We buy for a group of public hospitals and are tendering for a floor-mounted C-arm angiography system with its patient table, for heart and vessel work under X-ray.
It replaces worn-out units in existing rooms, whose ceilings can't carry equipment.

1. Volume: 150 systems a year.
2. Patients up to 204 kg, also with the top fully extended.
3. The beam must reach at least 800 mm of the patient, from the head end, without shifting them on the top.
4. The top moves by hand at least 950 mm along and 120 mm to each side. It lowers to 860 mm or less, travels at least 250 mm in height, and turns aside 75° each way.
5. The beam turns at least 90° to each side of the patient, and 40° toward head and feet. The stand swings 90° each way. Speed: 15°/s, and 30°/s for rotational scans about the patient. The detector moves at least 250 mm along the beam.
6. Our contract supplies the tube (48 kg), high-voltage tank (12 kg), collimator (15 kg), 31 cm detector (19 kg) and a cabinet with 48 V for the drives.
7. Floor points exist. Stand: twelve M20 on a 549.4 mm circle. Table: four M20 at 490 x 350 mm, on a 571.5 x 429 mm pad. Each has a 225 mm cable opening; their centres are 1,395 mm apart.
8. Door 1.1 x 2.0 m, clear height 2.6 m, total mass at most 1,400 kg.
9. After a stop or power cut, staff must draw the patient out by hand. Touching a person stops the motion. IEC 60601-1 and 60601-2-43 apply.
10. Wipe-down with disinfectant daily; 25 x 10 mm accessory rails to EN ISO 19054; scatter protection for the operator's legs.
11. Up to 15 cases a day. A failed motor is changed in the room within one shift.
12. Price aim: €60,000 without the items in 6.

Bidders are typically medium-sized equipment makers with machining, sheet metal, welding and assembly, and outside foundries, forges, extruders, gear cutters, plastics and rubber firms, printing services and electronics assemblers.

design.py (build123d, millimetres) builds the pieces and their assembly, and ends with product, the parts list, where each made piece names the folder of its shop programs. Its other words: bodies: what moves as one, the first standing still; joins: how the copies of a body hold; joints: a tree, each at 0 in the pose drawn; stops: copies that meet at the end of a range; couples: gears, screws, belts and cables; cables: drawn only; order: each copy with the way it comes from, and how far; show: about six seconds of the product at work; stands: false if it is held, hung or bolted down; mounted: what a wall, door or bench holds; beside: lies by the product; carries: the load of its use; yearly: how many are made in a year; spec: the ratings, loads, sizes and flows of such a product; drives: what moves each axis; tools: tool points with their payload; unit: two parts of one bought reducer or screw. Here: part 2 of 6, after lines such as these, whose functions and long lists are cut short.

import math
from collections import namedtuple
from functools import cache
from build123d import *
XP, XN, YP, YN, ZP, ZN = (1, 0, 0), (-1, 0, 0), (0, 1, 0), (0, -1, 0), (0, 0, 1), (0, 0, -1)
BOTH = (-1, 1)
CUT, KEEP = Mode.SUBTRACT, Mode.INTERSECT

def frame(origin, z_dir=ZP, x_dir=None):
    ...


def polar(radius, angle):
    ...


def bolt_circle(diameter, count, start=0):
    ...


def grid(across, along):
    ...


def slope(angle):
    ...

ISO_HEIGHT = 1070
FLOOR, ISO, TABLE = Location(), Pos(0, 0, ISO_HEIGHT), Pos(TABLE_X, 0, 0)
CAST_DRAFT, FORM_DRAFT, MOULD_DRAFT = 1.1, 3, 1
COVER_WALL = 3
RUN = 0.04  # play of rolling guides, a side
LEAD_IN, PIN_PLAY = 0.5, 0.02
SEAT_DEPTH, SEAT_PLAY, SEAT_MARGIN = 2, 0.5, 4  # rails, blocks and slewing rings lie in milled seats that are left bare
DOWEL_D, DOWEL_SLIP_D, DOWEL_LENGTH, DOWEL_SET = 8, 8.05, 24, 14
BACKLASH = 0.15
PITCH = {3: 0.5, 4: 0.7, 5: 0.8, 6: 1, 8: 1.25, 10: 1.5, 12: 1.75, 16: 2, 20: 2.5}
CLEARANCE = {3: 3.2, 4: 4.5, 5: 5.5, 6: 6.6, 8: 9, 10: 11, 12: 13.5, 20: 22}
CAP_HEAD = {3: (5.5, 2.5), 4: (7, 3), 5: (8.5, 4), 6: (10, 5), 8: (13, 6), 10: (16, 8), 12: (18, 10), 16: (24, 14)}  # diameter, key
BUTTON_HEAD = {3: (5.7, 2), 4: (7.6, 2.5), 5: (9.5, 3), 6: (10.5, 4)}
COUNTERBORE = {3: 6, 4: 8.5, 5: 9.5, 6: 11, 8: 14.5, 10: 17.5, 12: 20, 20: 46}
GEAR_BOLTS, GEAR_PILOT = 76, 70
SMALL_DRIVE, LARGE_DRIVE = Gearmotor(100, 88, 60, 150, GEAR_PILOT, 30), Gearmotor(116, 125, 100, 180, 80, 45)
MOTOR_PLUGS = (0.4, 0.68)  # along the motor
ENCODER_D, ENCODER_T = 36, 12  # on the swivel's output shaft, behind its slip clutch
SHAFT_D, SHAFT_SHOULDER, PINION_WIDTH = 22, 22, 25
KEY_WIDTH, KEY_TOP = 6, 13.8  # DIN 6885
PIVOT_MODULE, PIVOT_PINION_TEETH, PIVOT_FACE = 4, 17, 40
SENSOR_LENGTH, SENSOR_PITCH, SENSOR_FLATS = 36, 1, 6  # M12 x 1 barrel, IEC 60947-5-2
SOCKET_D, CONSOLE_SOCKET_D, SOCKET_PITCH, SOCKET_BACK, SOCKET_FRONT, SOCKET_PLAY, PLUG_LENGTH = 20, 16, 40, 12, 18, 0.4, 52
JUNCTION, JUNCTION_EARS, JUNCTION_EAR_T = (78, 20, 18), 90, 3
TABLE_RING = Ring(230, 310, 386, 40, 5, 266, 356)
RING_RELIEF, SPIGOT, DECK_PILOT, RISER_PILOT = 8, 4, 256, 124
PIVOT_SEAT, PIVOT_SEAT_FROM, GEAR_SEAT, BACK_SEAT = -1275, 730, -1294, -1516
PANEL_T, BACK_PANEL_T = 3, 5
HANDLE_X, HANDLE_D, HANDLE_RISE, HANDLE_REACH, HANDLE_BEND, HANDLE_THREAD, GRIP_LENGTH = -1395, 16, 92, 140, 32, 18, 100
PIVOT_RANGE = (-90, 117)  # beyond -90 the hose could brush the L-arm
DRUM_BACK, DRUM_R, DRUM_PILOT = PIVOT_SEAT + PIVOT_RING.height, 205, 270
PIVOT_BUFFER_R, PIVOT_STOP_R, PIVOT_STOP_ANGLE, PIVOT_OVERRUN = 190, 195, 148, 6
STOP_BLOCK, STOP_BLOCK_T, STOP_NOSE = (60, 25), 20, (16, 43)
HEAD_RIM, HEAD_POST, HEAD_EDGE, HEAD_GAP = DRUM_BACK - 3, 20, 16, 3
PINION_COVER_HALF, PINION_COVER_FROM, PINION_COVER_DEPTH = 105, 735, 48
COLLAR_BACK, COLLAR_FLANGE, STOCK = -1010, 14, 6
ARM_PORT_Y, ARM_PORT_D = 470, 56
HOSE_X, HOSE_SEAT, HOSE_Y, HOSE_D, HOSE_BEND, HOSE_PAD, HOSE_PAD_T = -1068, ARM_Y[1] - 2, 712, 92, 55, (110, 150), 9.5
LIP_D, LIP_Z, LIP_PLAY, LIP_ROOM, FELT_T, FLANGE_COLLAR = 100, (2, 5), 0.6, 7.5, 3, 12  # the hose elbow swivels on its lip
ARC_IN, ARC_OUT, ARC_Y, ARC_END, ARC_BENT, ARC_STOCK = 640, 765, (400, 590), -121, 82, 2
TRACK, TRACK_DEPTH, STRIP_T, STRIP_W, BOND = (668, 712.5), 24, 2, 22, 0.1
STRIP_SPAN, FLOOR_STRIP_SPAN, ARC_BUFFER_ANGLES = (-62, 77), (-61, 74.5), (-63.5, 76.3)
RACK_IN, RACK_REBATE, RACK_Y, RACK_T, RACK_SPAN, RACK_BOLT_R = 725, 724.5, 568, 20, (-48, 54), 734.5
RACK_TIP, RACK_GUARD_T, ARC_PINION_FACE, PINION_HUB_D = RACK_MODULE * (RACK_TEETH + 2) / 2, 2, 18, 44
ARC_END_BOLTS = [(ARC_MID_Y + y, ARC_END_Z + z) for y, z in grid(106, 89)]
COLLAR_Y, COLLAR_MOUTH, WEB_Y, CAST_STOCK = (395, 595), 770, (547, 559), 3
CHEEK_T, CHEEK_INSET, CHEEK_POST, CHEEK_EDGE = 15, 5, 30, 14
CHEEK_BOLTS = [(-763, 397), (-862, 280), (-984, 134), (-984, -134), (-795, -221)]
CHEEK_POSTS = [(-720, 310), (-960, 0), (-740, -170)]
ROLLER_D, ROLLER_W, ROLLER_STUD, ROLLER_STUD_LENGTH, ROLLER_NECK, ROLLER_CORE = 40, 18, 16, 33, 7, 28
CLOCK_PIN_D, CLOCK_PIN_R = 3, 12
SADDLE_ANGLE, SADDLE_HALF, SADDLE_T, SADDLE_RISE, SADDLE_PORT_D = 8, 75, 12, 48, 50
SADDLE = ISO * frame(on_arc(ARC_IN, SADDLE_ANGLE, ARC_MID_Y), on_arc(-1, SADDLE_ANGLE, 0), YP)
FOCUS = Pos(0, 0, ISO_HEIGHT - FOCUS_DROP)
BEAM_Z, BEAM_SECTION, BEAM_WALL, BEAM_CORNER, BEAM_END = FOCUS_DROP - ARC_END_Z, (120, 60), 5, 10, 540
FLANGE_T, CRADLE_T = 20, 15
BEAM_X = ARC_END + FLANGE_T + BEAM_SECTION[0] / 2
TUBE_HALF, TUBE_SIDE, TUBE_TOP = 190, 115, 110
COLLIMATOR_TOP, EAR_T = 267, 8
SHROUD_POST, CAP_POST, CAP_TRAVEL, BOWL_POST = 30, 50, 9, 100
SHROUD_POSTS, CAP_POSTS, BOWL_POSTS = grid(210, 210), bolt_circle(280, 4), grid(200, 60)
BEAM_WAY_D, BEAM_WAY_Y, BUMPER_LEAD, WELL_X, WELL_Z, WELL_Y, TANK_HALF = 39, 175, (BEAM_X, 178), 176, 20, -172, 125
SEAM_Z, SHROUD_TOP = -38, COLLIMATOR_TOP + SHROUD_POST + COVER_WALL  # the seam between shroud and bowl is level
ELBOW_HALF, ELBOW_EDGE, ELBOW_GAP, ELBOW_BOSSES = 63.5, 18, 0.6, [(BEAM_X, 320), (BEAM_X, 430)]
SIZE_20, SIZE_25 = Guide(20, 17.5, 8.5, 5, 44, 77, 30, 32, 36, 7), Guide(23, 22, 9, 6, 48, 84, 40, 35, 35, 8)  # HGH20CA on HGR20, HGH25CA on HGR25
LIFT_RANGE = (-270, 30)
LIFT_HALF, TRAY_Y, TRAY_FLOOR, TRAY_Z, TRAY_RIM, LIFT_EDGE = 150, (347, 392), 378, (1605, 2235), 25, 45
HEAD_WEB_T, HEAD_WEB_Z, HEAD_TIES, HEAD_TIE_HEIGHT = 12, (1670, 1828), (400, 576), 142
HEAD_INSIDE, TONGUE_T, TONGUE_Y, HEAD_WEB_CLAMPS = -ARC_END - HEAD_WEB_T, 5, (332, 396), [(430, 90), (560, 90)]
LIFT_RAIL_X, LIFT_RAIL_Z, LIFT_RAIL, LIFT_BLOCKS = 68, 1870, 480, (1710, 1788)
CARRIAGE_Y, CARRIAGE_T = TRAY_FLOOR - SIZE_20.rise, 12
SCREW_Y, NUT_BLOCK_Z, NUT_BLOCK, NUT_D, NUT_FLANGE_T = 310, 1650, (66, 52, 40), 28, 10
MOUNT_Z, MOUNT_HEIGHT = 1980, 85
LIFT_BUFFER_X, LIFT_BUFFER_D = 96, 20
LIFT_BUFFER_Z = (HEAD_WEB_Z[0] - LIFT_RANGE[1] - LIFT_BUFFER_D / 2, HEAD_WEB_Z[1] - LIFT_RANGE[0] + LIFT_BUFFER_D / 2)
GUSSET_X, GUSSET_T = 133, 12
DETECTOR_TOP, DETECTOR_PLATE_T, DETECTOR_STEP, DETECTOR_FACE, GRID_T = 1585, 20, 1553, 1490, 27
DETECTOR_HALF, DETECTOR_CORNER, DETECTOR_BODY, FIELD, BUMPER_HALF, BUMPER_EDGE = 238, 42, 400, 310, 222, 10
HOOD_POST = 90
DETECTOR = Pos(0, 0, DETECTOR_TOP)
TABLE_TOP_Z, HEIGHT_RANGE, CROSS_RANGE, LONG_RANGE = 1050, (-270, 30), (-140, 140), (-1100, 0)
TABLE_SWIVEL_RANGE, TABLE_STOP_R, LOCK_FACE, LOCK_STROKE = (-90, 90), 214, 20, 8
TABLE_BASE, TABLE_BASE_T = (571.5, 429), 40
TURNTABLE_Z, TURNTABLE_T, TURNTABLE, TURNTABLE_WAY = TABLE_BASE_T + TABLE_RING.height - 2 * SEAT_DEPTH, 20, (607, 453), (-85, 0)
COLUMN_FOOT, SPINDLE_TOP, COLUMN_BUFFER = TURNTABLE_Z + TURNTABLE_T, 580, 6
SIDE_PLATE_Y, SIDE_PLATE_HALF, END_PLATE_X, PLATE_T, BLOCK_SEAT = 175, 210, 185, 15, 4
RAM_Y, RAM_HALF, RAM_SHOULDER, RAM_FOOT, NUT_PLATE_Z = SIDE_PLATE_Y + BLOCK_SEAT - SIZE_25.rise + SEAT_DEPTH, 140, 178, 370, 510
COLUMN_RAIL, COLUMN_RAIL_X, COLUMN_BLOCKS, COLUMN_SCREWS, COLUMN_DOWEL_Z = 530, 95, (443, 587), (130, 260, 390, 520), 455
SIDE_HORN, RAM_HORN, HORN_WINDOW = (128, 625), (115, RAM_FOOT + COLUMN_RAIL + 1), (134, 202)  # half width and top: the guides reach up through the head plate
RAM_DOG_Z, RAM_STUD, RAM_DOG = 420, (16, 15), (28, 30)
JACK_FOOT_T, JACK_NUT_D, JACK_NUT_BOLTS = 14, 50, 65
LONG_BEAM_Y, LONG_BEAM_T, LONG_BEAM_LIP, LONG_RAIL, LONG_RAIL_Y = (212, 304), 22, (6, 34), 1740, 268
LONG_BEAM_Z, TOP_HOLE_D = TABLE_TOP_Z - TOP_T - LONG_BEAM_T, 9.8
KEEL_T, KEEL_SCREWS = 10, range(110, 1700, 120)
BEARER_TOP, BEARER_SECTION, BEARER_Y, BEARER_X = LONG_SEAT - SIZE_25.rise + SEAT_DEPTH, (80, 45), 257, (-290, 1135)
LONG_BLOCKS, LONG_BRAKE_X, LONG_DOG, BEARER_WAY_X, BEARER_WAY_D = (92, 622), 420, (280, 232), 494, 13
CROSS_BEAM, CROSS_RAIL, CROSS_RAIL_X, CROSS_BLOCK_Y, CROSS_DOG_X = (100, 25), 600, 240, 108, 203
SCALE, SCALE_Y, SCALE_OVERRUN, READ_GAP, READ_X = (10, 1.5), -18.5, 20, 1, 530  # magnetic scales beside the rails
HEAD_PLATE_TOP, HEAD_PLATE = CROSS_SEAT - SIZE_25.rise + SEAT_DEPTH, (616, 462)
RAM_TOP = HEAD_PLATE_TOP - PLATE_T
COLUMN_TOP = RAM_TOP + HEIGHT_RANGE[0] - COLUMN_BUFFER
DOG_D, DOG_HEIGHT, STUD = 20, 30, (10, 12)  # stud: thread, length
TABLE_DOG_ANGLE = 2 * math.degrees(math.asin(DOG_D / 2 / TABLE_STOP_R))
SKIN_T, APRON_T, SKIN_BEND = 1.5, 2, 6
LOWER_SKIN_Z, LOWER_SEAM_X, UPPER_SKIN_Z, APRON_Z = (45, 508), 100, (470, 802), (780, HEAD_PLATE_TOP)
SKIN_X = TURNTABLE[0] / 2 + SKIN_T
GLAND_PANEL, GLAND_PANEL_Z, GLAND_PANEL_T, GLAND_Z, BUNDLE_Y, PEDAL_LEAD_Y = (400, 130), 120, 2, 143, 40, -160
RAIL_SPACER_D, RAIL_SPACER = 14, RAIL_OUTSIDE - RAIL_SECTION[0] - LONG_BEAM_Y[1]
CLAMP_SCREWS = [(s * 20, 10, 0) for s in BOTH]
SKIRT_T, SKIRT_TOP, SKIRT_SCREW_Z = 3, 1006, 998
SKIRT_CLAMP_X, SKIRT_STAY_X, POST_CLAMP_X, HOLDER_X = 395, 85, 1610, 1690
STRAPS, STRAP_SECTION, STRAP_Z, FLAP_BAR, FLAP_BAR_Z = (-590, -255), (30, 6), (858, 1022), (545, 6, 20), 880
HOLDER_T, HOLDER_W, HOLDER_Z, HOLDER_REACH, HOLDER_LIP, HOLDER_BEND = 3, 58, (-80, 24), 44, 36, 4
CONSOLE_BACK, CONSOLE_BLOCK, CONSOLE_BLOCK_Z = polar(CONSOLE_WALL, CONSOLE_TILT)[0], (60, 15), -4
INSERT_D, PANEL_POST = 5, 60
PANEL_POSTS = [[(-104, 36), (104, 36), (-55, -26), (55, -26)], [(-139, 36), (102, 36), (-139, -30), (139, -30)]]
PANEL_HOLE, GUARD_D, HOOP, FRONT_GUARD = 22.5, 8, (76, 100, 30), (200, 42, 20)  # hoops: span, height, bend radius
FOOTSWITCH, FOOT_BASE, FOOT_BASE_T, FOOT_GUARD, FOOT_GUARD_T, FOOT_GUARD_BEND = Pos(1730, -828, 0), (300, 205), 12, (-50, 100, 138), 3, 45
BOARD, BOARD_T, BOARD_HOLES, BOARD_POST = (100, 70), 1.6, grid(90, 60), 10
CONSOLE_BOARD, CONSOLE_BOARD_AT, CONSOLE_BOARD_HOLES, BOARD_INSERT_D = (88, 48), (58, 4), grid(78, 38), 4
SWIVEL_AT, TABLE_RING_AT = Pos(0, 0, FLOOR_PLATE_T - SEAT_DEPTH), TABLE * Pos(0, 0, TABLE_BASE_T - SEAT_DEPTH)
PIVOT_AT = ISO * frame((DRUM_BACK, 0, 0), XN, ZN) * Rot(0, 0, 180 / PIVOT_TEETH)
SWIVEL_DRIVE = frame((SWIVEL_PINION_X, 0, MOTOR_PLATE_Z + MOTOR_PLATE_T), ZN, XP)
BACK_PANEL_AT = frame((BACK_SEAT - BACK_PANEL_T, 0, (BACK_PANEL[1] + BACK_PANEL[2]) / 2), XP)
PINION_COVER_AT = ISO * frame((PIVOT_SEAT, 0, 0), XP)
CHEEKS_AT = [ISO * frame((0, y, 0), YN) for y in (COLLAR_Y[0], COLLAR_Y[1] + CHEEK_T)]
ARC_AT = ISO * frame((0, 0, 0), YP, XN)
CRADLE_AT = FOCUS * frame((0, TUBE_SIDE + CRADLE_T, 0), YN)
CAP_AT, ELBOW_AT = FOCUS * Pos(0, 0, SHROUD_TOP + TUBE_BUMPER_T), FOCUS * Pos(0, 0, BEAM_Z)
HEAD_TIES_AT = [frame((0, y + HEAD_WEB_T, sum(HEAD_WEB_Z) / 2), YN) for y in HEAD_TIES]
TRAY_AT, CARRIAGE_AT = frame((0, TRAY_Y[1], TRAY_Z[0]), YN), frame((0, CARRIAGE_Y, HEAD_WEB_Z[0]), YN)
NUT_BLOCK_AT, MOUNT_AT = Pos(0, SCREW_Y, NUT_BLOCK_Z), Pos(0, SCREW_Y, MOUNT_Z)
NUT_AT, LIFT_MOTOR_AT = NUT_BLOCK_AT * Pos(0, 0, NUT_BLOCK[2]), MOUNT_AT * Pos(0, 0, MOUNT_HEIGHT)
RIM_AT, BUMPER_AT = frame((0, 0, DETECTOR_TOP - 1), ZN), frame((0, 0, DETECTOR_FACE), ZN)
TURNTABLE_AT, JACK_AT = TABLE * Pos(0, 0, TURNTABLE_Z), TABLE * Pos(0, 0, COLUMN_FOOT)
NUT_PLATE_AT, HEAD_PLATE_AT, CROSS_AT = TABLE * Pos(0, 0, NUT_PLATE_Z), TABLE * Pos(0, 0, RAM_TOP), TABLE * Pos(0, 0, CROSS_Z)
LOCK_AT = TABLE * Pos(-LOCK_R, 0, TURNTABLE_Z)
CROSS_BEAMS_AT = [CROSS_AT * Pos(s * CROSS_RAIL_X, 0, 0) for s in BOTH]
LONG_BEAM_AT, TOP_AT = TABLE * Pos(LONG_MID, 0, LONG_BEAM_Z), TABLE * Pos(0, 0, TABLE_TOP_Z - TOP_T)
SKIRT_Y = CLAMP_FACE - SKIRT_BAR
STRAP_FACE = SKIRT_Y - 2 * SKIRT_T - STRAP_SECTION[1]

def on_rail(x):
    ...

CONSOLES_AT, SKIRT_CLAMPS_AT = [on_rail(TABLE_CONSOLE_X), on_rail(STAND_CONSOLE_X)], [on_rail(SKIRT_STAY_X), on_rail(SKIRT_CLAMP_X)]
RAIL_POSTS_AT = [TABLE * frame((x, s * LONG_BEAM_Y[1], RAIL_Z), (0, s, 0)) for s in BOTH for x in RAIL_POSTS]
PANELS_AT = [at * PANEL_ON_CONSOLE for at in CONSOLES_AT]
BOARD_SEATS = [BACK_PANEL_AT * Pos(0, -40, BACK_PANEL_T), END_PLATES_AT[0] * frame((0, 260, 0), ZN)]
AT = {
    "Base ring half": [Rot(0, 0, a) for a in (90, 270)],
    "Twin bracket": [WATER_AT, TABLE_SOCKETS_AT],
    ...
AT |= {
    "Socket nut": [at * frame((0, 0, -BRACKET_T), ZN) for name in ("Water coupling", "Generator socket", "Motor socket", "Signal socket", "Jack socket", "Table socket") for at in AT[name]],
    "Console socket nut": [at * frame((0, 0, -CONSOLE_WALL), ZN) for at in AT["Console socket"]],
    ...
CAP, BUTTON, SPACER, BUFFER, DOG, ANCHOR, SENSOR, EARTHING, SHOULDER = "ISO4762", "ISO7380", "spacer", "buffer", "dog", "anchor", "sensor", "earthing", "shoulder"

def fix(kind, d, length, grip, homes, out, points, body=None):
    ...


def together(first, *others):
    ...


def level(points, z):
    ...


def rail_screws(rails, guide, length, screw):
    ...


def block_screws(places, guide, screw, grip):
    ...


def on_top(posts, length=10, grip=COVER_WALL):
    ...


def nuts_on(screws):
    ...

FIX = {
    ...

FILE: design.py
    "Stop block screw": fix(CAP, 8, 40, STOP_BLOCK[1], AT["Stop block"], YP, [(x, STOP_BLOCK[1], 0) for x in (24, 46)]),
    "Pivot buffer": fix(BUFFER, 12, 15, 0, ISO, XN, [(DRUM_BACK, *polar(PIVOT_BUFFER_R, 90 + s * (PIVOT_STOP_ANGLE - PIVOT_OVERRUN) - end)) for s, end in zip(BOTH, PIVOT_RANGE)], (18, 14)),
    "Pinion cover screw": fix(CAP, 5, 12, COVER_WALL, PINION_COVER_AT, ZP, [(s * 75, PINION_COVER_FROM + 28 - ISO_HEIGHT, COVER_WALL) for s in BOTH]),
    "Back panel screw": fix(BUTTON, 5, 12, BACK_PANEL_T, BACK_PANEL_AT, ZN, level(grid(196, 330), 0)),
    "Board post": fix(SPACER, 3, 5, 0, BOARD_SEATS, ZP, level(BOARD_HOLES, 0), (5.5, BOARD_POST)),
    "Head post": fix(SPACER, 5, 8, 0, ISO, XN, [(BACK_SEAT, s * y, z) for y, z in ((88, -68), (104, 25)) for s in BOTH], (8, HEAD_POST)),
    "Collar screw": fix(CAP, 12, 40, COLLAR_FLANGE, ISO, XP, [(COLLAR_BACK + COLLAR_FLANGE, ARM_PORT_Y + s * 50, z) for s in BOTH for z in (-100, -35, 35, 100)]),
    "Near cheek screw": fix(CAP, 10, 35, CHEEK_T, CHEEKS_AT[0], ZP, level(CHEEK_BOLTS, CHEEK_T)),
    "Far cheek screw": fix(CAP, 10, 35, CHEEK_T, CHEEKS_AT[1], ZN, level(CHEEK_BOLTS, 0)),
    "Near cheek post": fix(SPACER, 5, 8, 0, CHEEKS_AT[0], ZP, level(CHEEK_POSTS, CHEEK_T), (8, CHEEK_POST)),
    "Far cheek post": fix(SPACER, 5, 8, 0, CHEEKS_AT[1], ZN, level(CHEEK_POSTS, 0), (8, CHEEK_POST)),
    "Track guard screw": fix(CAP, 6, 25, CHEEK_T, AT["Track guard"], YN, [(s * 10, -CHEEK_T, 0) for s in BOTH]),
    "Rack screw": fix(BUTTON, 6, 35, RACK_T + RACK_GUARD_T, ARC_AT, ZP, [(*polar(RACK_BOLT_R, RACK_SPAN[0] + 3 + 12 * k), RACK_Y + RACK_T + RACK_GUARD_T) for k in range(9)]),
    "Arc buffer": fix(BUFFER, 8, 12, 0, ARC_AT, ZN, [(*polar(sum(TRACK) / 2, a), ARC_Y[0] + TRACK_DEPTH) for a in ARC_BUFFER_ANGLES], (16, 20)),
    "Saddle screw": fix(CAP, 6, 20, 9, SADDLE, ZP, level(grid(156, 124), SADDLE_T)),
    "Hose flange screw": fix(CAP, 6, 20, HOSE_PAD_T, AT["Hose flange"], ZP, [(64, s * 38, HOSE_PAD_T) for s in BOTH]),
    "Tube flange screw": fix(CAP, 10, 40, FLANGE_T, ISO, XP, [(ARC_END + FLANGE_T, y, -z) for y, z in ARC_END_BOLTS]),
    "Tube screw": fix(CAP, 10, 30, CRADLE_T, CRADLE_AT, ZN, [(x, BEAM_Z + z, 0) for x, z in grid(120, 110)]),
    "Tank screw": fix(CAP, 8, 20, EAR_T, FOCUS, YN, [(x, -TUBE_SIDE - EAR_T, z + 20) for x, z in grid(290, 100)]),
    "Exchanger screw": fix(CAP, 6, 20, EAR_T, FOCUS, XP, [(TUBE_HALF + EAR_T, s * 80, 0) for s in BOTH]),
    "Collimator screw": fix(CAP, 8, 20, EAR_T, FOCUS, ZP, level(grid(280, 80), TUBE_TOP + EAR_T)),
    "Shroud post": fix(SPACER, 5, 8, 0, FOCUS, ZP, level(SHROUD_POSTS, COLLIMATOR_TOP), (8, SHROUD_POST)),
    "Cap guide screw": fix(SHOULDER, 5, CAP_TRAVEL + COVER_WALL + 9.5, CAP_TRAVEL + COVER_WALL, FOCUS, ZN, level(CAP_POSTS, SHROUD_TOP - COVER_WALL), (6, CAP_TRAVEL + COVER_WALL)),
    "Cap screw": fix(BUTTON, 5, 10, COVER_WALL, FOCUS, ZP, level(CAP_POSTS, SHROUD_TOP + CAP_TRAVEL + CAP_POST + COVER_WALL)),
    "Bowl post": fix(SPACER, 5, 8, 0, FOCUS, ZN, level(BOWL_POSTS, -TUBE_TOP), (8, BOWL_POST)),
    "Upper elbow screw": fix(CAP, 5, 10, COVER_WALL, ELBOW_AT, ZP, level(ELBOW_BOSSES, BEAM_SECTION[1] / 2 + COVER_WALL)),
    "Lower elbow screw": fix(CAP, 5, 10, COVER_WALL, ELBOW_AT, ZN, level(ELBOW_BOSSES, -BEAM_SECTION[1] / 2 - COVER_WALL)),
    "Lift head screw": fix(CAP, 10, 35, HEAD_WEB_T, ISO, XP, [(ARC_END + HEAD_WEB_T, y, z) for y, z in ARC_END_BOLTS]),
    "Lift rail screw": rail_screws("Lift rail", SIZE_20, LIFT_RAIL, 20),
    "Lift block screw": block_screws(AT["Lift block"], SIZE_20, 18, CARRIAGE_T),
    "Carriage screw": together(*(fix(CAP, 5, 16, TONGUE_T, CARRIAGE_AT, (s, 0, 0), [(s * (HEAD_INSIDE + TONGUE_T), z, CARRIAGE_T / 2) for z in (12, 32, 126, 146)]) for s in BOTH)),
    "Lift buffer": fix(BUFFER, 12, 14, 0, FLOOR, YN, [(s * LIFT_BUFFER_X, TRAY_FLOOR, z) for z in LIFT_BUFFER_Z for s in BOTH], (LIFT_BUFFER_D, 40)),
    "Nut block screw": fix(CAP, 6, 60, NUT_BLOCK[1], NUT_BLOCK_AT, YN, [(x, -NUT_BLOCK[1] / 2, NUT_BLOCK[2] / 2 + z) for x, z in grid(50, 20)]),
    "Ball nut screw": fix(CAP, 5, 20, NUT_FLANGE_T, NUT_AT, ZP, level(bolt_circle(38, 4, 45), NUT_FLANGE_T)),
    "Mount screw": fix(CAP, 6, 20, 7, FLOOR, YP, [(x, TRAY_FLOOR + 7, MOUNT_Z + MOUNT_HEIGHT / 2 + z) for x, z in grid(40, 60)]),
    "Coupling screw": fix(CAP, 3, 10, 4.5, MOUNT_AT, YN, [(10.5, -4, z) for z in (42, 64)]),
    "Lift motor screw": fix(CAP, 5, 16, EAR_T, LIFT_MOTOR_AT, ZP, level(bolt_circle(70, 4, 45), EAR_T)),
    "Gusset screw": fix(CAP, 6, 50, 38, FLOOR, YP, [(s * GUSSET_X, TRAY_Y[0] + 38, TRAY_Z[0] + z) for s in BOTH for z in (40, 110, 180)]),
    "Lift cover screw": fix(CAP, 6, 50, 38, AT["Cover block"], ZN, [(0, 0, -38)]),
    "Detector plate screw": fix(CAP, 6, 25, 13, FLOOR, ZN, [(s * GUSSET_X, TRAY_Y[0] - y, TRAY_Z[0] - 13) for s in BOTH for y in (20, 58, 96)]),
    "Detector screw": fix(CAP, 8, 35, DETECTOR_PLATE_T, DETECTOR, ZP, level(grid(250, 160), DETECTOR_PLATE_T)),
    "Rim screw": fix(BUTTON, 4, 10, COVER_WALL, FLOOR, ZN, level(bolt_circle(428, 4), DETECTOR_STEP - COVER_WALL)),
    "Grid screw": fix(BUTTON, 5, 40, GRID_T + COVER_WALL, BUMPER_AT, ZP, level(grid(350, 350), GRID_T + COVER_WALL)),
    "Hood post": fix(SPACER, 5, 8, 0, FLOOR, ZP, [(s * 90, 105, TRAY_Z[0]) for s in BOTH], (8, HOOD_POST)),
    "Box cover screw": fix(CAP, 5, 12, COVER_WALL, HEAD_TIES_AT[1], ZN, level(grid(140, 80), -COVER_WALL)),
    "Table bolt": fix(ANCHOR, 20, 19, 19, TABLE, ZP, level(grid(490, 350), 19)),
    "Table ring screw": fix(CAP, 10, 40, 24, TABLE_RING_AT, ZP, level(bolt_circle(TABLE_RING.outer_bolts, 12, 15), 24)),
    "Turntable screw": fix(CAP, 10, 30, 10 - SEAT_DEPTH, TURNTABLE_AT, ZP, level(bolt_circle(TABLE_RING.inner_bolts, 12, 15), 10)),
    "Swivel lock screw": fix(CAP, 10, 35, TURNTABLE_T, LOCK_AT, ZP, [(-55, s * 28, TURNTABLE_T) for s in BOTH]),
    "Table buffer": fix(BUFFER, *STUD, 0, TABLE, ZP, [(TABLE_STOP_R, 0, TABLE_BASE_T)], (DOG_D, DOG_HEIGHT)),
    "Table dog": fix(DOG, *STUD, 0, TURNTABLE_AT, ZN, [(*polar(TABLE_STOP_R, end + s * TABLE_DOG_ANGLE), 0) for s, end in zip(BOTH, TABLE_SWIVEL_RANGE)], (DOG_D, DOG_HEIGHT)),
    "Jack screw": fix(CAP, 10, 30, JACK_FOOT_T, JACK_AT, ZP, level(grid(80, 136), JACK_FOOT_T)),
    "Jack nut screw": fix(CAP, 8, 25, PLATE_T, NUT_PLATE_AT, ZP, level(bolt_circle(JACK_NUT_BOLTS + 3, 4, 45), PLATE_T)),
    "Column rail screw": rail_screws("Column rail", SIZE_25, COLUMN_RAIL, 25),
    "Column block screw": block_screws(AT["Column block"], SIZE_25, 18, PLATE_T - BLOCK_SEAT),
    "Column screw": fix(CAP, 8, 30, PLATE_T, AT["Side plate"], ZP, [(s * (END_PLATE_X + PLATE_T / 2), z - COLUMN_FOOT, PLATE_T) for s in BOTH for z in COLUMN_SCREWS]),
    "Ram hood screw": fix(BUTTON, 4, 8, SKIN_T, TABLE, ZP, level(grid(120, 2 * RAM_Y - PLATE_T), RAM_HORN[1] + SKIN_T)),
    "Read head screw": fix(CAP, 3, 10, 4, AT["Read head"], ZP, [(s * 18, 0, 4) for s in BOTH]),
    "Ram dog": fix(DOG, *RAM_STUD, 0, AT["Ram side"], ZP, [(0, RAM_DOG_Z - RAM_FOOT, PLATE_T)], RAM_DOG),
    "Column stop screw": fix(CAP, RAM_STUD[0], 30, 0, AT["Side plate"], ZP, [(0, RAM_DOG_Z - COLUMN_FOOT + HEIGHT_RANGE[1] + (RAM_DOG[0] + RAM_STUD[0]) / 2, PLATE_T)]),
    "Column buffer": fix(BUFFER, 8, 10, 0, TABLE, ZP, level(grid(300, 2 * SIDE_PLATE_Y + PLATE_T), COLUMN_TOP), (PLATE_T, RAM_TOP + HEIGHT_RANGE[0] - COLUMN_TOP)),
    "Cross rail screw": rail_screws("Cross rail", SIZE_25, CROSS_RAIL, 25),
    "Cross block screw": block_screws(AT["Cross block"] + AT["Cross brake"], SIZE_25, 20, PLATE_T - SEAT_DEPTH),
    "Cross dog": fix(DOG, *STUD, 0, HEAD_PLATE_AT, ZP, [(CROSS_DOG_X, 0, PLATE_T)], (DOG_D, DOG_HEIGHT)),
    "Cross buffer": fix(BUFFER, *STUD, 0, CROSS_AT, ZN, [(CROSS_DOG_X, end + s * DOG_D, 0) for s, end in zip(BOTH, CROSS_RANGE)], (DOG_D, DOG_HEIGHT)),
    "Bearer screw": fix(CAP, 10, 40, CROSS_BEAM[1], CROSS_BEAMS_AT, ZN, level(grid(72, 2 * BEARER_Y), 0)),
    "Keel screw": together(*(fix(CAP, 10, 30, KEEL_T, TABLE, (0, -s, 0), [(x, s * (LONG_BEAM_Y[0] - KEEL_T), LONG_BEAM_Z + LONG_BEAM_T / 2) for x in KEEL_SCREWS]) for s in BOTH)),
    "Long rail screw": rail_screws("Long rail", SIZE_25, LONG_RAIL, 25),
    "Long block screw": block_screws(AT["Long block"] + AT["Long brake"], SIZE_25, 40, 33),
    "Long dog": fix(DOG, *STUD, 0, TABLE, ZP, [(LONG_DOG[0], s * LONG_DOG[1], BEARER_TOP) for s in BOTH], (DOG_D, DOG_HEIGHT)),
    "Long buffer": fix(BUFFER, 10, 15, 0, TABLE, ZN, [(LONG_DOG[0] - end - e * DOG_D, s * LONG_DOG[1], LONG_BEAM_Z) for s in BOTH for e, end in zip(BOTH, LONG_RANGE)], (DOG_D, DOG_HEIGHT)),
    "Top screw": fix(CAP, 8, 30, 13, TOP_AT, ZN, [(x, s * LONG_DOG[1], -13) for s in BOTH for x in (60, 160, 650, 1250, 1730)]),
    "Accessory rail screw": fix(CAP, 6, 40, RAIL_SPACER + 4, RAIL_POSTS_AT, ZP, [(0, 0, RAIL_SPACER + 4)]),
    "Lower skin screw": together(*(fix(BUTTON, 4, 10, SKIN_T, TURNTABLE_AT, (0, s, 0), [(x, s * (TURNTABLE[1] / 2 + SKIN_T), TURNTABLE_T / 2) for x in (-260, 70, 130, 260)]) for s in BOTH)),
    "Gland panel screw": fix(BUTTON, 4, 12, SKIN_T + GLAND_PANEL_T, TURNTABLE_AT, XP, [(SKIN_X + GLAND_PANEL_T, y, TURNTABLE_T / 2) for y in (-185, 0, 185)]),
    "Apron screw": fix(BUTTON, 4, 10, APRON_T, AT["Apron"], XP, [(HEAD_PLATE[0] / 2 + APRON_T, s * 180, RAM_TOP + PLATE_T / 2) for s in BOTH]),
    "Upper skin screw": fix(BUTTON, 4, 6, SKIN_T + APRON_T, AT["Apron"], XP, [(HEAD_PLATE[0] / 2 + APRON_T + SKIN_T, y, (APRON_Z[0] + UPPER_SKIN_Z[1]) / 2) for y in (-200, 0, 200)]),
    "Console screw": fix(CAP, 5, 25, 10 + CONSOLE_BACK, CONSOLES_AT, YP, CLAMP_SCREWS),
    "Console block screw": fix(BUTTON, 4, 10, PANEL_T, PANELS_AT, ZP, [(s * 20, 60, PANEL_T) for s in BOTH]),
    "Console board screw": fix(BUTTON, 3, 6, BOARD_T, AT["Console board"], ZP, level(CONSOLE_BOARD_HOLES, BOARD_T)),
    "Skirt clamp screw": fix(CAP, 5, 16, 10, SKIRT_CLAMPS_AT, YP, CLAMP_SCREWS),
    "Holder screw": fix(CAP, 5, 18, 10 + HOLDER_T, on_rail(HOLDER_X), YP, CLAMP_SCREWS),
    "Skirt screw": fix(BUTTON, 5, 10, SKIRT_T, TABLE, YN, [(x, SKIRT_Y - SKIRT_T, SKIRT_SCREW_Z) for x in (-70, 65, 108, 285, 460)]),
    "Flap screw": fix(BUTTON, 5, 12, 2 * SKIRT_T, TABLE, YN, [(x, SKIRT_Y - 2 * SKIRT_T, SKIRT_SCREW_Z) for x in (-775, -425, -140)]),
    "Strap screw": fix(BUTTON, 5, 20, 2 * SKIRT_T + STRAP_SECTION[1], TABLE, YN, [(x, STRAP_FACE, SKIRT_SCREW_Z) for x in STRAPS]),
    "Flap bar screw": fix(BUTTON, 5, 12, FLAP_BAR[1], TABLE, YN, [(x, STRAP_FACE - FLAP_BAR[1], FLAP_BAR_Z) for x in STRAPS]),
    "Panel post": together(*(fix(SPACER, 4, 6, 0, at, ZP, level(posts, -PANEL_POST), (7, PANEL_POST)) for at, posts in zip(PANELS_AT, PANEL_POSTS))),
    "Guard screw": together(*(fix(BUTTON, 4, 10, PANEL_T, AT[name], ZN, [(s * span / 2, 0, -PANEL_T) for s in BOTH]) for name, span in (("Guard hoop", HOOP[0]), ("Front guard", FRONT_GUARD[0])))),
    "Foot guard screw": together(*(fix(BUTTON, 4, 10, FOOT_GUARD_T, FOOTSWITCH, (s, 0, 0), [(s * (FOOT_BASE[0] / 2 + FOOT_GUARD_T), y, 7) for y in (-25, 75)]) for s in BOTH)),
    "Pedal screw": fix(CAP, 5, 12, 6, AT["Pedal switch"], ZN, [(0, s * 40, -6) for s in BOTH]),
}
FIX |= {
    "Board screw": on_top(FIX["Board post"], 6, BOARD_T),
    "Head cover screw": on_top(FIX["Head post"]),
    "Near cover screw": on_top(FIX["Near cheek post"]),
    "Far cover screw": on_top(FIX["Far cheek post"]),
    "Shroud screw": on_top(FIX["Shroud post"]),
    "Bowl screw": on_top(FIX["Bowl post"]),
    "Hood screw": on_top(FIX["Hood post"]),
    "Panel screw": on_top(FIX["Panel post"], 10, PANEL_T),
}
AT |= {name: f.places for name, f in FIX.items()} | {
    "Stop dog": [at for name in ("Table dog", "Cross dog", "Long dog") for at in FIX[name].places],
    "Holder nut": nuts_on(FIX["Holder screw"]),
    "Apron nut": nuts_on(FIX["Upper skin screw"]),
    "Panel insert": FIX["Panel post"].places,
    "Board insert": [at * Pos(0, 0, -BOARD_T) for at in FIX["Console board screw"].places],
    "Limiter sleeve": FIX["Saddle screw"].places + FIX["Hose flange screw"].places,
    "Sensor nut": [at for f in FIX.values() if f.kind == SENSOR for at in f.places],
    "Cap post": nuts_on(FIX["Cap guide screw"]),
}


# ---- Sketches and features that the pieces share
def outline(corners, inset=0):
    """A face through corners (x, y, radius), its edges moved in by inset."""
    points = [Vector(x, y) for x, y, _ in corners]
    if sum(a.cross(b).Z for a, b in zip(points, points[1:] + points[:1])) < 0:
        return outline(corners[::-1], inset)
    bends = []
    for k, (_, _, radius) in enumerate(corners):
        come, go = (points[k] - points[k - 1]).normalized(), (points[(k + 1) % len(points)] - points[k]).normalized()
        turn = math.atan2(come.cross(go).Z, come.dot(go))
        inward = Vector(ZP).cross(come + go).normalized()
        corner = points[k] + inward * (inset / math.cos(turn / 2))
        side = math.copysign(1, turn)
        radius = radius and max(radius - side * inset, min(radius, 4))
        reach = radius * abs(math.tan(turn / 2))
        bends.append((corner - come * reach, corner + inward * (side * radius * (1 / math.cos(turn / 2) - 1)), corner + go * reach))
    edges = []
    for k, (start, middle, end) in enumerate(bends):
        if (start - bends[k - 1][2]).length > 1e-4:
            edges.append(Edge.make_line(bends[k - 1][2], start))
        if (end - start).length > 1e-4:
            edges.append(Edge.make_three_point_arc(start, middle, end))
    return Face(Wire(edges))


def oblong(x0, x1, y0, y1, radius=0):
    return [(x0, y0, radius), (x1, y0, radius), (x1, y1, radius), (x0, y1, radius)]


def centred(width, height, radius=0):
    return oblong(-width / 2, width / 2, -height / 2, height / 2, radius)


def pad(corners, start, end, plane=Plane.XY, mode=Mode.ADD):
    """Extrudes an outline from start to end along the plane's normal."""
    return extrude(plane.offset(start) * outline(corners), end - start, dir=plane.z_dir, mode=mode)


def boss(diameter, start, end, at=(0, 0), plane=Plane.XY, mode=Mode.ADD):
    """Extrudes a circle from start to end along the plane's normal."""
    return extrude(plane * Pos(*at, start) * Face(Wire.make_circle(diameter / 2)), end - start, dir=plane.z_dir, mode=mode)


def moulded_boss(diameter, tip, root, at, plane=Plane.XY, mode=Mode.ADD):
    """A boss that widens with the mould's draft from its tip to its root."""
    r, length = diameter / 2, abs(root - tip)
    add(Solid.make_cone(r, r + length * slope(MOULD_DRAFT), length, Plane(plane.from_local_coords((*at, tip)), z_dir=plane.z_dir * (root - tip))), mode=mode)


def turned(profile, mode=Mode.ADD, angle=360, start=0):
    """Revolves a profile of (radius, z) or (radius, z, corner radius) about z."""
    return revolve(Rot(0, 0, start) * (Plane.XZ * outline([(*p, 0)[:3] for p in profile])), Axis.Z, angle, mode=mode)

def gear_outline(module, teeth, span=None):
    """Involute teeth of 20 degrees, one of them on +x; with span (degrees, from gap to gap) a sector."""
    pitch_r, step = module * teeth / 2, 360 / teeth
    base, root, tip = pitch_r * math.cos(math.radians(20)), pitch_r - 1.25 * module, pitch_r + module
    involute = lambda r: math.tan(math.acos(base / r)) - math.acos(base / r)
    half = lambda r: math.degrees((math.pi * module / 2 - BACKLASH) / (2 * pitch_r) + involute(pitch_r) - involute(max(r, base)))
    radii = [max(base, root) + (tip - max(base, root)) * f for f in (0, 0.15, 0.4, 0.7, 1)]
    numbers = range(math.ceil(span[0] / step), math.ceil(span[1] / step)) if span else range(teeth)
    nose = 0.2 * module
    flat = (math.pi * module / 2 + BACKLASH) / 2 - 1.25 * module * slope(20) - nose * slope(35)

    def rolled(angle):
        """Radius and half angle on the fillet that the hob's nose leaves."""
        travel = (pitch_r - root - nose) * slope(angle)
        x, y = root + nose - polar(nose, angle)[0], travel + polar(nose, angle)[1]
        return math.hypot(x, y), step / 2 - math.degrees(math.atan2(y, x) - (travel - flat) / pitch_r)

    spread = rolled(0)[1] if base > root else half(root)
    first = polar(root, span[0] if span else spread - step)
    edges, last = [], first
    for k in numbers:
        rise, fall = ([polar(r, k * step + s * half(r)) for r in radii] for s in BOTH)
        foot, heel = (polar(root, k * step + s * spread) for s in BOTH)
        edges += [Edge.make_line(last, foot), Edge.make_line(rise[-1], fall[-1])]
        if base > root:
            for s, flank in zip(BOTH, (rise, fall)):
                hollow = [polar(r, k * step + s * a) for r, a in map(rolled, (0, 35, 50, 60))] + flank[:1]
                edges += [Edge.make_spline([Vector(p) for p in points]) for points in (hollow, flank)]
        else:
            edges += [Edge.make_three_point_arc(*flank[::2]) for flank in (rise, fall)]
        last = heel
    if span:
        way = [last, polar(root, span[1]), (0, 0), first]
        edges += [Edge.make_line(a, b) for a, b in zip(way, way[1:])]
    return Face(Wire(edges))


def crossed(side, plan, edge, draft=0, inset=(0, 0), open_at=None):
    """A body that shows side from z and plan (x, z) from y, alike on both sides of z = 0. The edges between the two are rounded, but for those at x = open_at."""
    reach = outline(plan).bounding_box().max.Y + 10
    profile = outline(side, inset[0])
    along = Solid.extrude_taper(profile, (0, 0, reach), draft) if draft else Solid.extrude(profile, (0, 0, reach))
    across = Solid.extrude(Plane.XZ.offset(3000) * outline(plan, inset[1]), (0, 6000, 0))
    rounded = lambda p: p.Z > 1 and round(p.X, 2) != open_at and all(s.shell().distance_to(p) < 0.01 for s in (along, across))
    with BuildPart() as body:
        add(along)
        add(across, mode=KEEP)
        fillet([e for e in body.edges() if rounded(e @ 0.5)], edge)
        mirror(about=Plane.XY)
    return body.part


def pan(corners, height, edge, wall=0, draft=FORM_DRAFT, below=0):
    """A drafted body on an outline, its top edge rounded; with wall, the room inside it."""
    with BuildPart() as body:
        extrude(Pos(0, 0, -below) * outline(corners, wall - below * slope(draft)), height - wall + below, taper=draft)
        fillet(body.edges().group_by(Axis.Z)[-1], edge - wall)
    return body.part


def dome(rows, edge, wall=0, below=0):
    """A smooth body through rows (z, half x, half y, corner radius), its top edge rounded; with wall, the room inside it."""
    top = rows[-1][0]

    def size(column, z):
        over = min(max(z - top + edge, 0), edge)
        curve = sum(row[column] * math.prod((z - other[0]) / (row[0] - other[0]) for other in rows if other is not row) for row in rows)
        return curve - edge + math.sqrt(edge**2 - over**2)

    def section(z):
        reach = [lambda h: size(1, h), lambda h: size(2, h), lambda h: (size(1, h) + size(2, h) - 2 * size(3, h)) / math.sqrt(2) + size(3, h)]
        x, y, diagonal = (min(f(z + polar(wall, a)[1]) - polar(wall, a)[0] for a in range(0, 91, 2)) for f in reach)
        radius = ((x + y) / math.sqrt(2) - diagonal) / (math.sqrt(2) - 1)
        return (Pos(0, 0, z) * outline(centred(2 * x, 2 * y, radius))).outer_wire()

    flank = Solid.make_loft([section(-below + (top - edge + below) * k / 6) for k in range(7)])
    crown = Solid.make_loft([section(top - edge + polar(edge - wall, 11.25 * k)[1]) for k in range(9)])
    return Solid(Shell([f for f in flank.faces() + crown.faces() if abs(f.bounding_box().center().Z - top + edge) > 0.01])).fix()


def seats(name, home):
    """The places of a set of fastenings or fittings, seen from the piece that stands at home."""
    return [home.inverse() * at for at in AT[name]]


def cut_holes(part, places, profile):
    tool = Solid.revolve(Plane.XZ * outline([(r, z, 0) for r, z in profile]), 360, Axis.Z)
    box = part.part.bounding_box(optimal=False)
    reaches = lambda b: all(lo < other_hi - 0.1 and other_lo < hi - 0.1 for lo, hi, other_lo, other_hi in zip(b.min, b.max, box.min, box.max))
    add([t for t in (at * tool for at in places) if reaches(t.bounding_box())], mode=CUT)


def plain_holes(part, places, diameter, start, end):
    cut_holes(part, places, [(0, start), (diameter / 2, start), (diameter / 2, end), (0, end)])


def clearance_holes(part, home, *names, sunk=0, draft=0):
    """Holes that the screws pass, counterbored as far as sunk above the head's seat."""
    for name in names:
        f = FIX[name]
        r = CLEARANCE[f.d] / 2
        mouth = [(r, 0), (COUNTERBORE[f.d] / 2, 0), (COUNTERBORE[f.d] / 2 + sunk * slope(draft), sunk), (0, sunk)] if sunk else [(r, 1), (0, 1)]
        cut_holes(part, seats(name, home), [(0, -f.grip - 1), (r, -f.grip - 1), *mouth])


def tap_profile(d, start, end):
    """A thread from start down to end, the tap drill three pitches deeper."""
    core, floor = (d - PITCH[d]) / 2, end - 3 * PITCH[d]
    return [(0, floor - core * slope(31)), (core, floor), (core, end), (d / 2, end), (d / 2, start), (0, start)]


def tapped_holes(part, home, *names, through=0):
    """Threads that the screws go into: blind, or through a wall of that thickness."""
    for name in names:
        f = FIX[name]
        start, end = 1 - f.grip, -f.grip - through - 1
        cut_holes(part, seats(name, home), [(0, end), (f.d / 2, end), (f.d / 2, start), (0, start)] if through else tap_profile(f.d, start, -f.length - 2 * PITCH[f.d]))


def dowel_holes(part, home, name, through=0):
    """Reamed holes that the dowels are pressed into: blind, or through a wall of that thickness."""
    r, floor = DOWEL_D / 2, min(-4, DOWEL_SET - through)
    cut_holes(part, seats(name, home), [(0, floor - r * slope(31)), (r, floor), (r, DOWEL_LENGTH), (0, DOWEL_LENGTH)])


def slip_holes(part, home, name):
    """Reamed holes that go over the dowels."""
    plain_holes(part, seats(name, home), DOWEL_SLIP_D, 0, 40)


def seat_groove(middle, width, start, end, edge=-1):
    """The outline of a groove along y; a rail or a row of blocks is screwed down against its side toward edge."""
    return oblong(*sorted((middle + edge * width / 2, middle - edge * (width / 2 + SEAT_PLAY))), start, end)


def copies_of(name, piece):
    return [at * piece for at in AT[name]]


# ---- Standard parts and bought units
def ports(home, *names, count=None):
    """The tapped holes of a bought unit: (diameter, place of the mouth, depth)."""
    return [(FIX[n].d, at * Pos(0, 0, -FIX[n].grip), FIX[n].length - FIX[n].grip + 2 * PITCH[FIX[n].d]) for n in names for at in seats(n, home)[:count]]


def tap_ports(part, holes):
    for d, at, depth in holes:
        cut_holes(part, [at], [(0, -depth), (d / 2, -depth), (d / 2, 1), (0, 1)])


def block_ports(guide):
    return [(guide.screw, Pos(x, y, guide.rise), guide.depth + 1) for x, y in grid(guide.along, guide.across)]


PORTS = {
    "gearbox": ports(SWIVEL_DRIVE, "Swivel drive screw"),
    "shaft": ports(SWIVEL_DRIVE, "Swivel pinion screw, thread lock"),
    "swivel ring": ports(SWIVEL_AT, "Deck screw"),
    "pivot ring": ports(PIVOT_AT, "Pivot ring screw"),
    "table ring": ports(TABLE_RING_AT, "Turntable screw"),
    "tube": ports(FOCUS, "Tube screw", "Tank screw", "Exchanger screw", "Collimator screw", "Bowl post"),
    "collimator": ports(FOCUS, "Shroud post"),
    "detector": ports(DETECTOR, "Detector screw", "Rim screw", "Grid screw"),
    "mount": ports(MOUNT_AT, "Mount screw", "Lift motor screw"),
    "coupling": ports(MOUNT_AT, "Coupling screw"),
    "jack nut": ports(NUT_PLATE_AT, "Jack nut screw"),
    "swivel lock": ports(LOCK_AT, "Swivel lock screw"),
    "top": ports(TOP_AT, "Top screw"),
    "pedal": ports(AT["Pedal switch"][0], "Pedal screw", count=2),
}


def hexagon(across_flats):
    return [(*polar(across_flats / math.sqrt(3), 60 * k), 0) for k in range(6)]


def dog_profile(d, length, across, high):
    """A post on a threaded stud, with a relief under its shoulder."""
    core = d / 2 - 0.8 * PITCH[d]
    return [(0, -length), (core, -length), (d / 2, d / 2 - core - length), (d / 2, -3), (core, -3), (core, 0), (across / 2, 0), (across / 2, high), (0, high)]


@cache
def make_fastener(kind, d, length, body):
    tip = min(0.12 * d, 0.6)
    shank = [(0, -length), (d / 2 - tip, -length), (d / 2, tip - length), (d / 2, 0)]
    with BuildPart() as part:
        if kind == CAP:
            head, key = CAP_HEAD[d]
            turned(shank + [(head / 2, 0), (head / 2, 0.9 * d), (head / 2 - 0.09 * d, d), (0, d)])
            pad(hexagon(key), 0.45 * d, d, mode=CUT)
        elif kind == BUTTON:
            head, key = BUTTON_HEAD[d]
            turned(shank + [(head / 2, 0), (head / 2, 0.08 * d), (0.4 * head, 0.4 * d, 0.6 * d), (0.22 * head + 0.1 * d, 0.55 * d), (0, 0.55 * d)])
            pad(hexagon(key), 0.2 * d, d, mode=CUT)
        elif kind == ANCHOR:
            boss(d, -length, 0)
            pad(hexagon(1.5 * d), 0, 0.625 * d)
        elif kind == SPACER:
            turned(shank + [(0, 0)])
            pad(hexagon(body[0]), 0, body[1])
            boss(d, body[1] - 2 * d, body[1], mode=CUT)
        elif kind == SENSOR:
            top = SENSOR_LENGTH - length
            turned(shank[:-1] + [(d / 2, top), (0, top)])
            for s in BOTH:
                pad(oblong(s * (d / 2 - 1), s * d, -d, d), top - SENSOR_FLATS, top, mode=CUT)
        elif kind == EARTHING:
            head, key = CAP_HEAD[d]
            turned(shank + [(d, 0), (d, 2), (head / 2, 2), (head / 2, 2 + d, 0.5), (0, 2 + d)])
            pad(hexagon(key), 2 + 0.45 * d, 2 + d, mode=CUT)
        elif kind == SHOULDER:
            turned(shank[:-1] + [(d / 2, -body[1]), (body[0] / 2, -body[1]), (body[0] / 2, 0), (d, 0), (d, 0.9 * d, 0.5), (0, 0.9 * d)])
            pad(hexagon(0.6 * d), 0.4 * d, d, mode=CUT)
        else:
            turned(shank + [(body[0] / 2, 0), (body[0] / 2, body[1], 1), (0, body[1])])
    return part.part


def fasteners(name):
    f = FIX[name]
    return copies_of(name, make_fastener(f.kind, f.d, f.length, f.body))


def make_sleeve(bore, outside, start, end):
    with BuildPart() as part:
        boss(outside, start, end)
        boss(bore, start, end, mode=CUT)
    return part.part


def make_nut(bore, across_flats, height):
    with BuildPart() as part:
        pad(hexagon(across_flats), 0, height)
        boss(bore, 0, height, mode=CUT)
    return part.part


def make_bush(bore, neck, length, flange, height):
    with BuildPart() as part:
        turned([(bore / 2, -length), (neck / 2, -length), (neck / 2, 0), (flange / 2, 0), (flange / 2, height), (bore / 2, height)])
    return part.part


def make_dowel():
    with BuildPart() as part:
        boss(DOWEL_D, 0, DOWEL_LENGTH)
        chamfer(part.edges().filter_by(GeomType.CIRCLE), 1)
    return part.part


def raceway(ring, play):
    r, middle = ring.race / 2 + play, (RING_RELIEF + ring.height - ring.step) / 2
    return [(r, middle - 9), (r + 9, middle), (r, middle + 9)]


def make_inner_ring(ring, holes, pilot=0):
    with BuildPart() as part:
        turned([(ring.bore / 2, RING_RELIEF), (ring.race / 2, RING_RELIEF), *raceway(ring, 0), (ring.race / 2, ring.height), (ring.bore / 2, ring.height)])
        if pilot:
            r, top = pilot / 2 - RUN, ring.height + SPIGOT
            turned([(ring.bore / 2, ring.height), (r, ring.height), (r, top - 1), (r - 1, top), (ring.bore / 2, top)])
        tap_ports(part, holes)
    return part.part


def make_outer_ring(ring, home, screws, module, teeth, face, pilot=0):
    top = ring.height - ring.step
    with BuildPart() as part:
        boss(ring.outside, 0, top)
        extrude(Pos(0, 0, top - face) * gear_outline(module, teeth), face, dir=ZP)
        if pilot:
            boss(pilot - 2 * RUN, -5, 0)
        turned([(0, -6), (ring.race / 2 + RUN, -6), *raceway(ring, RUN), (ring.race / 2 + RUN, top), (0, top)], CUT)
        clearance_holes(part, home, screws, sunk=12)
    return part.part


def servo_motor(at, size, length):
    """A servo motor along the z of at: stator, brake, encoder cap and its two plugs."""
    plane = Plane(at)
    pad(centred(size, size, size / 3), 0, 0.56 * length, plane)
    boss(size - 3, 0.56 * length, 0.84 * length, plane=plane)
    boss(size - 12, 0.84 * length, length, plane=plane)
    for start in MOTOR_PLUGS:
        pad(oblong(0, size / 2 + 12, -9, 9, 2), start * length, start * length + 18, plane)


def journal(shaft, end, play=0):
    r = shaft / 2 + play
    return [(0, -50 - play), (r + 7, -50 - play), (r + 7, play - 20), (r, play - 20), (r, end)]


def make_gearmotor(drive, screws, output_encoder=False):
    """Hypoid servo gearmotor, output along z, motor toward -x; its screws pass through it from behind, or go into its flange"""
    size, height, motor, length, pilot, shaft = drive
    with BuildPart() as part:
        pad(centred(size, size, 8), -height, 0)
        boss(pilot - RUN, 0, SPIGOT)
        side = frame((-size / 2, 0, -height / 2), XN, YN)
        pad(centred(motor + 6, motor + 6, 6), 0, 25, Plane(side))
        servo_motor(side * Pos(0, 0, 25), motor, length)
        if output_encoder:
            boss(ENCODER_D, -height - ENCODER_T, -height)
        turned([*journal(shaft, SPIGOT, RUN), (0, SPIGOT)], CUT)
        if FIX[screws].grip == height:
            plain_holes(part, [Pos(spot) for spot in grid(GEAR_BOLTS, GEAR_BOLTS)], CLEARANCE[FIX[screws].d], -height, 0)
        else:
            tap_ports(part, PORTS["gearbox"])
    return part.part


@cache
def make_output_shaft():
    end = SHAFT_SHOULDER + PINION_WIDTH - 1
    with BuildPart() as part:
        turned([*journal(SMALL_DRIVE.shaft, SHAFT_SHOULDER), ((SHAFT_D - PIN_PLAY) / 2, SHAFT_SHOULDER), ((SHAFT_D - PIN_PLAY) / 2, end - LEAD_IN), (SHAFT_D / 2 - LEAD_IN, end), (0, end)])
        pad(oblong(8, KEY_TOP - 0.3, 0.02 - KEY_WIDTH / 2, KEY_WIDTH / 2 - 0.02), SHAFT_SHOULDER + 1, end - 2)
        tap_ports(part, PORTS["shaft"])
    return part.part


def make_pinion_shaft():
    with BuildPart() as part:
        turned([*journal(LARGE_DRIVE.shaft, SHAFT_SHOULDER), (0, SHAFT_SHOULDER)])
        extrude(Pos(0, 0, SHAFT_SHOULDER) * gear_outline(PIVOT_MODULE, PIVOT_PINION_TEETH), PIVOT_FACE, dir=ZP)
    return part.part


def rail_section(guide, play=0):
    half, top = guide.width / 2 + play, guide.height + play
    right = [(half, 0), (half, 0.4 * guide.height), (half - 3, 0.4 * guide.height + 3), (half - 3, top - 6 - play), (half, top - 3 - play), (half, top)]
    return [(y, z, 0) for y, z in right] + [(-y, z, 0) for y, z in reversed(right)]


def make_profile_rail(guide, length, name):
    with BuildPart() as part:
        pad(rail_section(guide), -length / 2, length / 2, Plane.YZ)
        clearance_holes(part, AT[name][0], name + " screw", sunk=guide.sunk)
    return part.part


@cache
def make_guide_block(guide, length=None, play=RUN / 2):
    length = length or guide.block_length
    with BuildPart() as part:
        pad(oblong(-guide.block_width / 2, guide.block_width / 2, 5, guide.rise, 1), -guide.along / 2 - 10, guide.along / 2 + 10, Plane.YZ)
        pad(oblong(1 - guide.block_width / 2, guide.block_width / 2 - 1, 5, guide.rise - 1, 3), -length / 2, length / 2, Plane.YZ)
        pad(rail_section(guide, play), -length, length, Plane.YZ, CUT)
        tap_ports(part, block_ports(guide))
    return part.part


def roller_race(play):
    r = ROLLER_CORE / 2 + play
    return [(r, ROLLER_NECK + 4 - play), (r + 2, ROLLER_NECK + 4 - play), (r + 2, ROLLER_NECK + ROLLER_W - 4 + play), (r, ROLLER_NECK + ROLLER_W - 4 + play), (r, ROLLER_NECK + ROLLER_W)]


SIDE_ROLLER_Z = ARC_Y[0] + TRACK_DEPTH - BOND - STRIP_T - COLLAR_Y[0] - 9 - RUN / 2


def make_roller_stud(combined):
    """The socket in its end turns a cam follower's eccentric, or the screw that sets a combined roller's side roller; a pin clocks the combined one."""
    with BuildPart() as part:
        turned([(0, -ROLLER_STUD_LENGTH), (ROLLER_STUD / 2, -ROLLER_STUD_LENGTH), (ROLLER_STUD / 2, 0), (ROLLER_CORE / 2, 0), *roller_race(0), (0, ROLLER_NECK + ROLLER_W)])
        pad(hexagon(6), -ROLLER_STUD_LENGTH, 6 - ROLLER_STUD_LENGTH, mode=CUT)
        if combined:
            boss(18 + RUN, -5 - RUN, 5 + RUN, (0, SIDE_ROLLER_Z), Plane.YZ, CUT)
            boss(CLOCK_PIN_D - 0.1, -5, 0, (0, CLOCK_PIN_R))
    return part.part


def make_load_roller():
    with BuildPart() as part:
        turned([(ROLLER_CORE / 2 + RUN / 2, ROLLER_NECK), *roller_race(RUN / 2), (ROLLER_D / 2, ROLLER_NECK + ROLLER_W, 1), (ROLLER_D / 2, ROLLER_NECK, 1)])
    return part.part


def make_side_roller():
    with BuildPart() as part:
        boss(18, -5, 5, (0, SIDE_ROLLER_Z), Plane.YZ)
    return part.part


def make_socket(d):
    """A keyed round socket or a coupling, held in its hole by a nut."""
    with BuildPart() as part:
        boss(d, -SOCKET_BACK, 0)
        pad(hexagon(d + 4), 0, 3)
        boss(d - 2, 3, SOCKET_FRONT)
        boss(d - 6, 8, SOCKET_FRONT, mode=CUT)
        pad(oblong(d / 2 - 4.5, d / 2 - 2, -1, 1), 8, SOCKET_FRONT)
    return part.part


def make_console_plug():
    r = CONSOLE_SOCKET_D / 2
    with BuildPart() as part:
        turned([(r - 1, 6), (r + 2, 6, 1), (r + 2, 20, 1), (r + 1, 21), (r + 1, 32, 3), (5.5, PLUG_LENGTH), (0, PLUG_LENGTH), (0, SOCKET_FRONT), (r - 1, SOCKET_FRONT)])
    return part.part


def make_junction_box():
    length, width, height = JUNCTION
    with BuildPart() as part:
        pad(centred(JUNCTION_EARS + 10, width, 4), 0, JUNCTION_EAR_T)
        pad(centred(length, width, 2), 0, height)
        clearance_holes(part, AT["Junction box"][0], "Junction screw")
    return part.part


def make_read_head():
    with BuildPart() as part:
        pad(centred(46, SCALE[0], 2), 0, 4)
        pad(centred(24, SCALE[0], 1), 0, SIZE_25.rise - SEAT_DEPTH - SCALE[1] - READ_GAP)
        clearance_holes(part, AT["Read head"][0], "Read head screw")
    return part.part


def make_scale(travel):
    with BuildPart() as part:
        pad(oblong(-travel[1] - SCALE_OVERRUN, SCALE_OVERRUN - travel[0], -SCALE[0] / 2, SCALE[0] / 2), 0, SCALE[1])
    return part.part


def make_hose_clip():
    """Worm-drive clip, DIN 3017, round a fitting's slit cuff."""
    with BuildPart() as part:
        boss(HOSE_D + 1.6, -18, -6)
        boss(12, -11, 11, (HOSE_D / 2 + 6.2, -12), Plane.XZ)
        boss(HOSE_D, -18, -6, mode=CUT)
    return part.part


def make_swivel_felt():
    return rolled_strip((HOSE_D + LIP_PLAY) / 2, (LIP_D - HOSE_D - LIP_PLAY) / 2, LIP_ROOM - FELT_T, LIP_ROOM, 170, -85)


def make_handle_grip():
    with BuildPart() as part:
        turned([(HANDLE_D / 2 - 0.2, 0), (14, 0, 3), (14, GRIP_LENGTH + 5, 9), (0, GRIP_LENGTH + 5), (0, GRIP_LENGTH), (HANDLE_D / 2 - 0.2, GRIP_LENGTH)])
    return part.part


def make_xray_tube():
    """Lead-lined housing with its mounting pads, anode along x"""
    with BuildPart() as part:
        boss(2 * TUBE_TOP - 10, -TUBE_HALF, TUBE_HALF, plane=Plane.YZ)
        fillet(part.edges().filter_by(GeomType.CIRCLE), 10)
        pad(oblong(-162, 162, -50, 102, 12), -TUBE_SIDE, TUBE_SIDE, Plane.XZ)
        pad(centred(310, 110, 12), -TUBE_TOP, TUBE_TOP)
        for s in BOTH:
            boss(24, 80, TUBE_SIDE, (s * WELL_X, WELL_Z), Plane.XZ)  # high-voltage receptacles
        boss(60, TUBE_TOP - 25, TUBE_TOP, mode=CUT)
        tap_ports(part, PORTS["tube"])
    return part.part


def make_high_voltage_tank():
    with BuildPart() as part:
        pad(oblong(-160, 160, -45, 85, 8), TUBE_SIDE, TUBE_SIDE + EAR_T, Plane.XZ)
        pad(oblong(-TANK_HALF, TANK_HALF, -50, 90, 16), TUBE_SIDE, TUBE_SIDE + 100, Plane.XZ)
        boss(24, -TANK_HALF - 6, TANK_HALF + 6, (WELL_Y, WELL_Z), Plane.YZ)  # high-voltage receptacles
        for s in BOTH:
            boss(20, -56, -50, (BEAM_X + s * 15, WELL_Y))  # primary terminals
        clearance_holes(part, FOCUS, "Tank screw")
    return part.part


def make_heat_exchanger():
    with BuildPart() as part:
        pad(centred(184, 40, 8), TUBE_HALF, TUBE_HALF + EAR_T, Plane.YZ)
        pad(centred(124, 110, 16), TUBE_HALF, TUBE_HALF + 44, Plane.YZ)
        for y in (15, 35):
            boss(14, 50, 68, (TUBE_HALF + 20, y))
        clearance_holes(part, FOCUS, "Exchanger screw")
    return part.part


def make_collimator():
    with BuildPart() as part:
        pad(centred(310, 110, 12), TUBE_TOP, TUBE_TOP + EAR_T)
        pad(centred(240, 240, 20), TUBE_TOP + EAR_T, COLLIMATOR_TOP)
        pad(centred(130, 130, 6), COLLIMATOR_TOP - 4, COLLIMATOR_TOP, mode=CUT)
        clearance_holes(part, FOCUS, "Collimator screw")
        tap_ports(part, PORTS["collimator"])
    return part.part


def make_detector():
    with BuildPart() as part:
        pad(centred(DETECTOR_BODY + 50, DETECTOR_BODY + 50, 36), DETECTOR_STEP - DETECTOR_TOP, 0)
        pad(centred(DETECTOR_BODY, DETECTOR_BODY, 30), DETECTOR_FACE - DETECTOR_TOP, 0)
        tap_ports(part, PORTS["detector"])
    return part.part


def make_scatter_grid():
    with BuildPart() as part:
        pad(centred(DETECTOR_BODY + 18, DETECTOR_BODY + 18, 32), 0, GRID_T)
        pad(centred(FIELD, FIELD, 10), 0, GRID_T - 4, mode=CUT)
        clearance_holes(part, BUMPER_AT, "Grid screw")
    return part.part


def make_screw_mount():
    """Motor bracket with the ball screw's paired thrust bearings"""
    with BuildPart() as part:
        pad(oblong(-31, 31, -31, TRAY_FLOOR - SCREW_Y, 2), 0, MOUNT_HEIGHT)
        pad(oblong(-19, 19, -40, 19, 4), 27, MOUNT_HEIGHT - 12, mode=CUT)
        turned([(0, 0), (6 + RUN, 0), (6 + RUN, 5 - RUN), (12 + RUN, 5 - RUN), (12 + RUN, 22 + RUN), (6 + RUN, 22 + RUN), (6 + RUN, 30), (18, 30),
                (18, MOUNT_HEIGHT - 4), (25, MOUNT_HEIGHT - 4), (25, MOUNT_HEIGHT), (0, MOUNT_HEIGHT)], CUT)
        tap_ports(part, PORTS["mount"])
    return part.part


def make_ball_screw():
    tip = NUT_BLOCK_Z - LIFT_RANGE[1] - MOUNT_Z
    with BuildPart() as part:
        turned([(0, tip), (8, tip), (8, -1), (6, -1), (6, 5), (12, 5), (12, 22), (6, 22), (6, 30), (5, 30), (5, 50), (0, 50)])
    return part.part


def make_ball_nut():
    with BuildPart() as part:
        turned([(8 + RUN, -32), (NUT_D / 2 - RUN, -32), (NUT_D / 2 - RUN, 0), (24, 0), (24, NUT_FLANGE_T), (8 + RUN, NUT_FLANGE_T)])
        clearance_holes(part, NUT_AT, "Ball nut screw")
    return part.part


def make_coupling():
    with BuildPart() as part:
        turned([(5, 36), (15, 36), (15, 48), (13, 48), (13, 58), (15, 58), (15, 70), (7, 70), (7, 54), (5, 54)])
        for start in (36, 58):
            pad(oblong(0, 16, -0.5, 0.5), start, start + 12, mode=CUT)
        clearance_holes(part, MOUNT_AT, "Coupling screw", sunk=12)
        tap_ports(part, PORTS["coupling"])
    return part.part


def make_lift_motor():
    with BuildPart() as part:
        pad(centred(60, 60, 3), 0, EAR_T)
        boss(50 - RUN, -3, 0)
        servo_motor(Location(), 60, 130)
        for spot in bolt_circle(70, 4, 45):
            boss(11, EAR_T, 130, spot, mode=CUT)
        turned([(0, -3), (7 + RUN, -3), (7 + RUN, 12 - RUN), (17.5, 12 - RUN), (17.5, 66 + RUN), (7 + RUN, 66 + RUN), (7 + RUN, 111), (0, 111)], CUT)
        clearance_holes(part, LIFT_MOTOR_AT, "Lift motor screw")
    return part.part
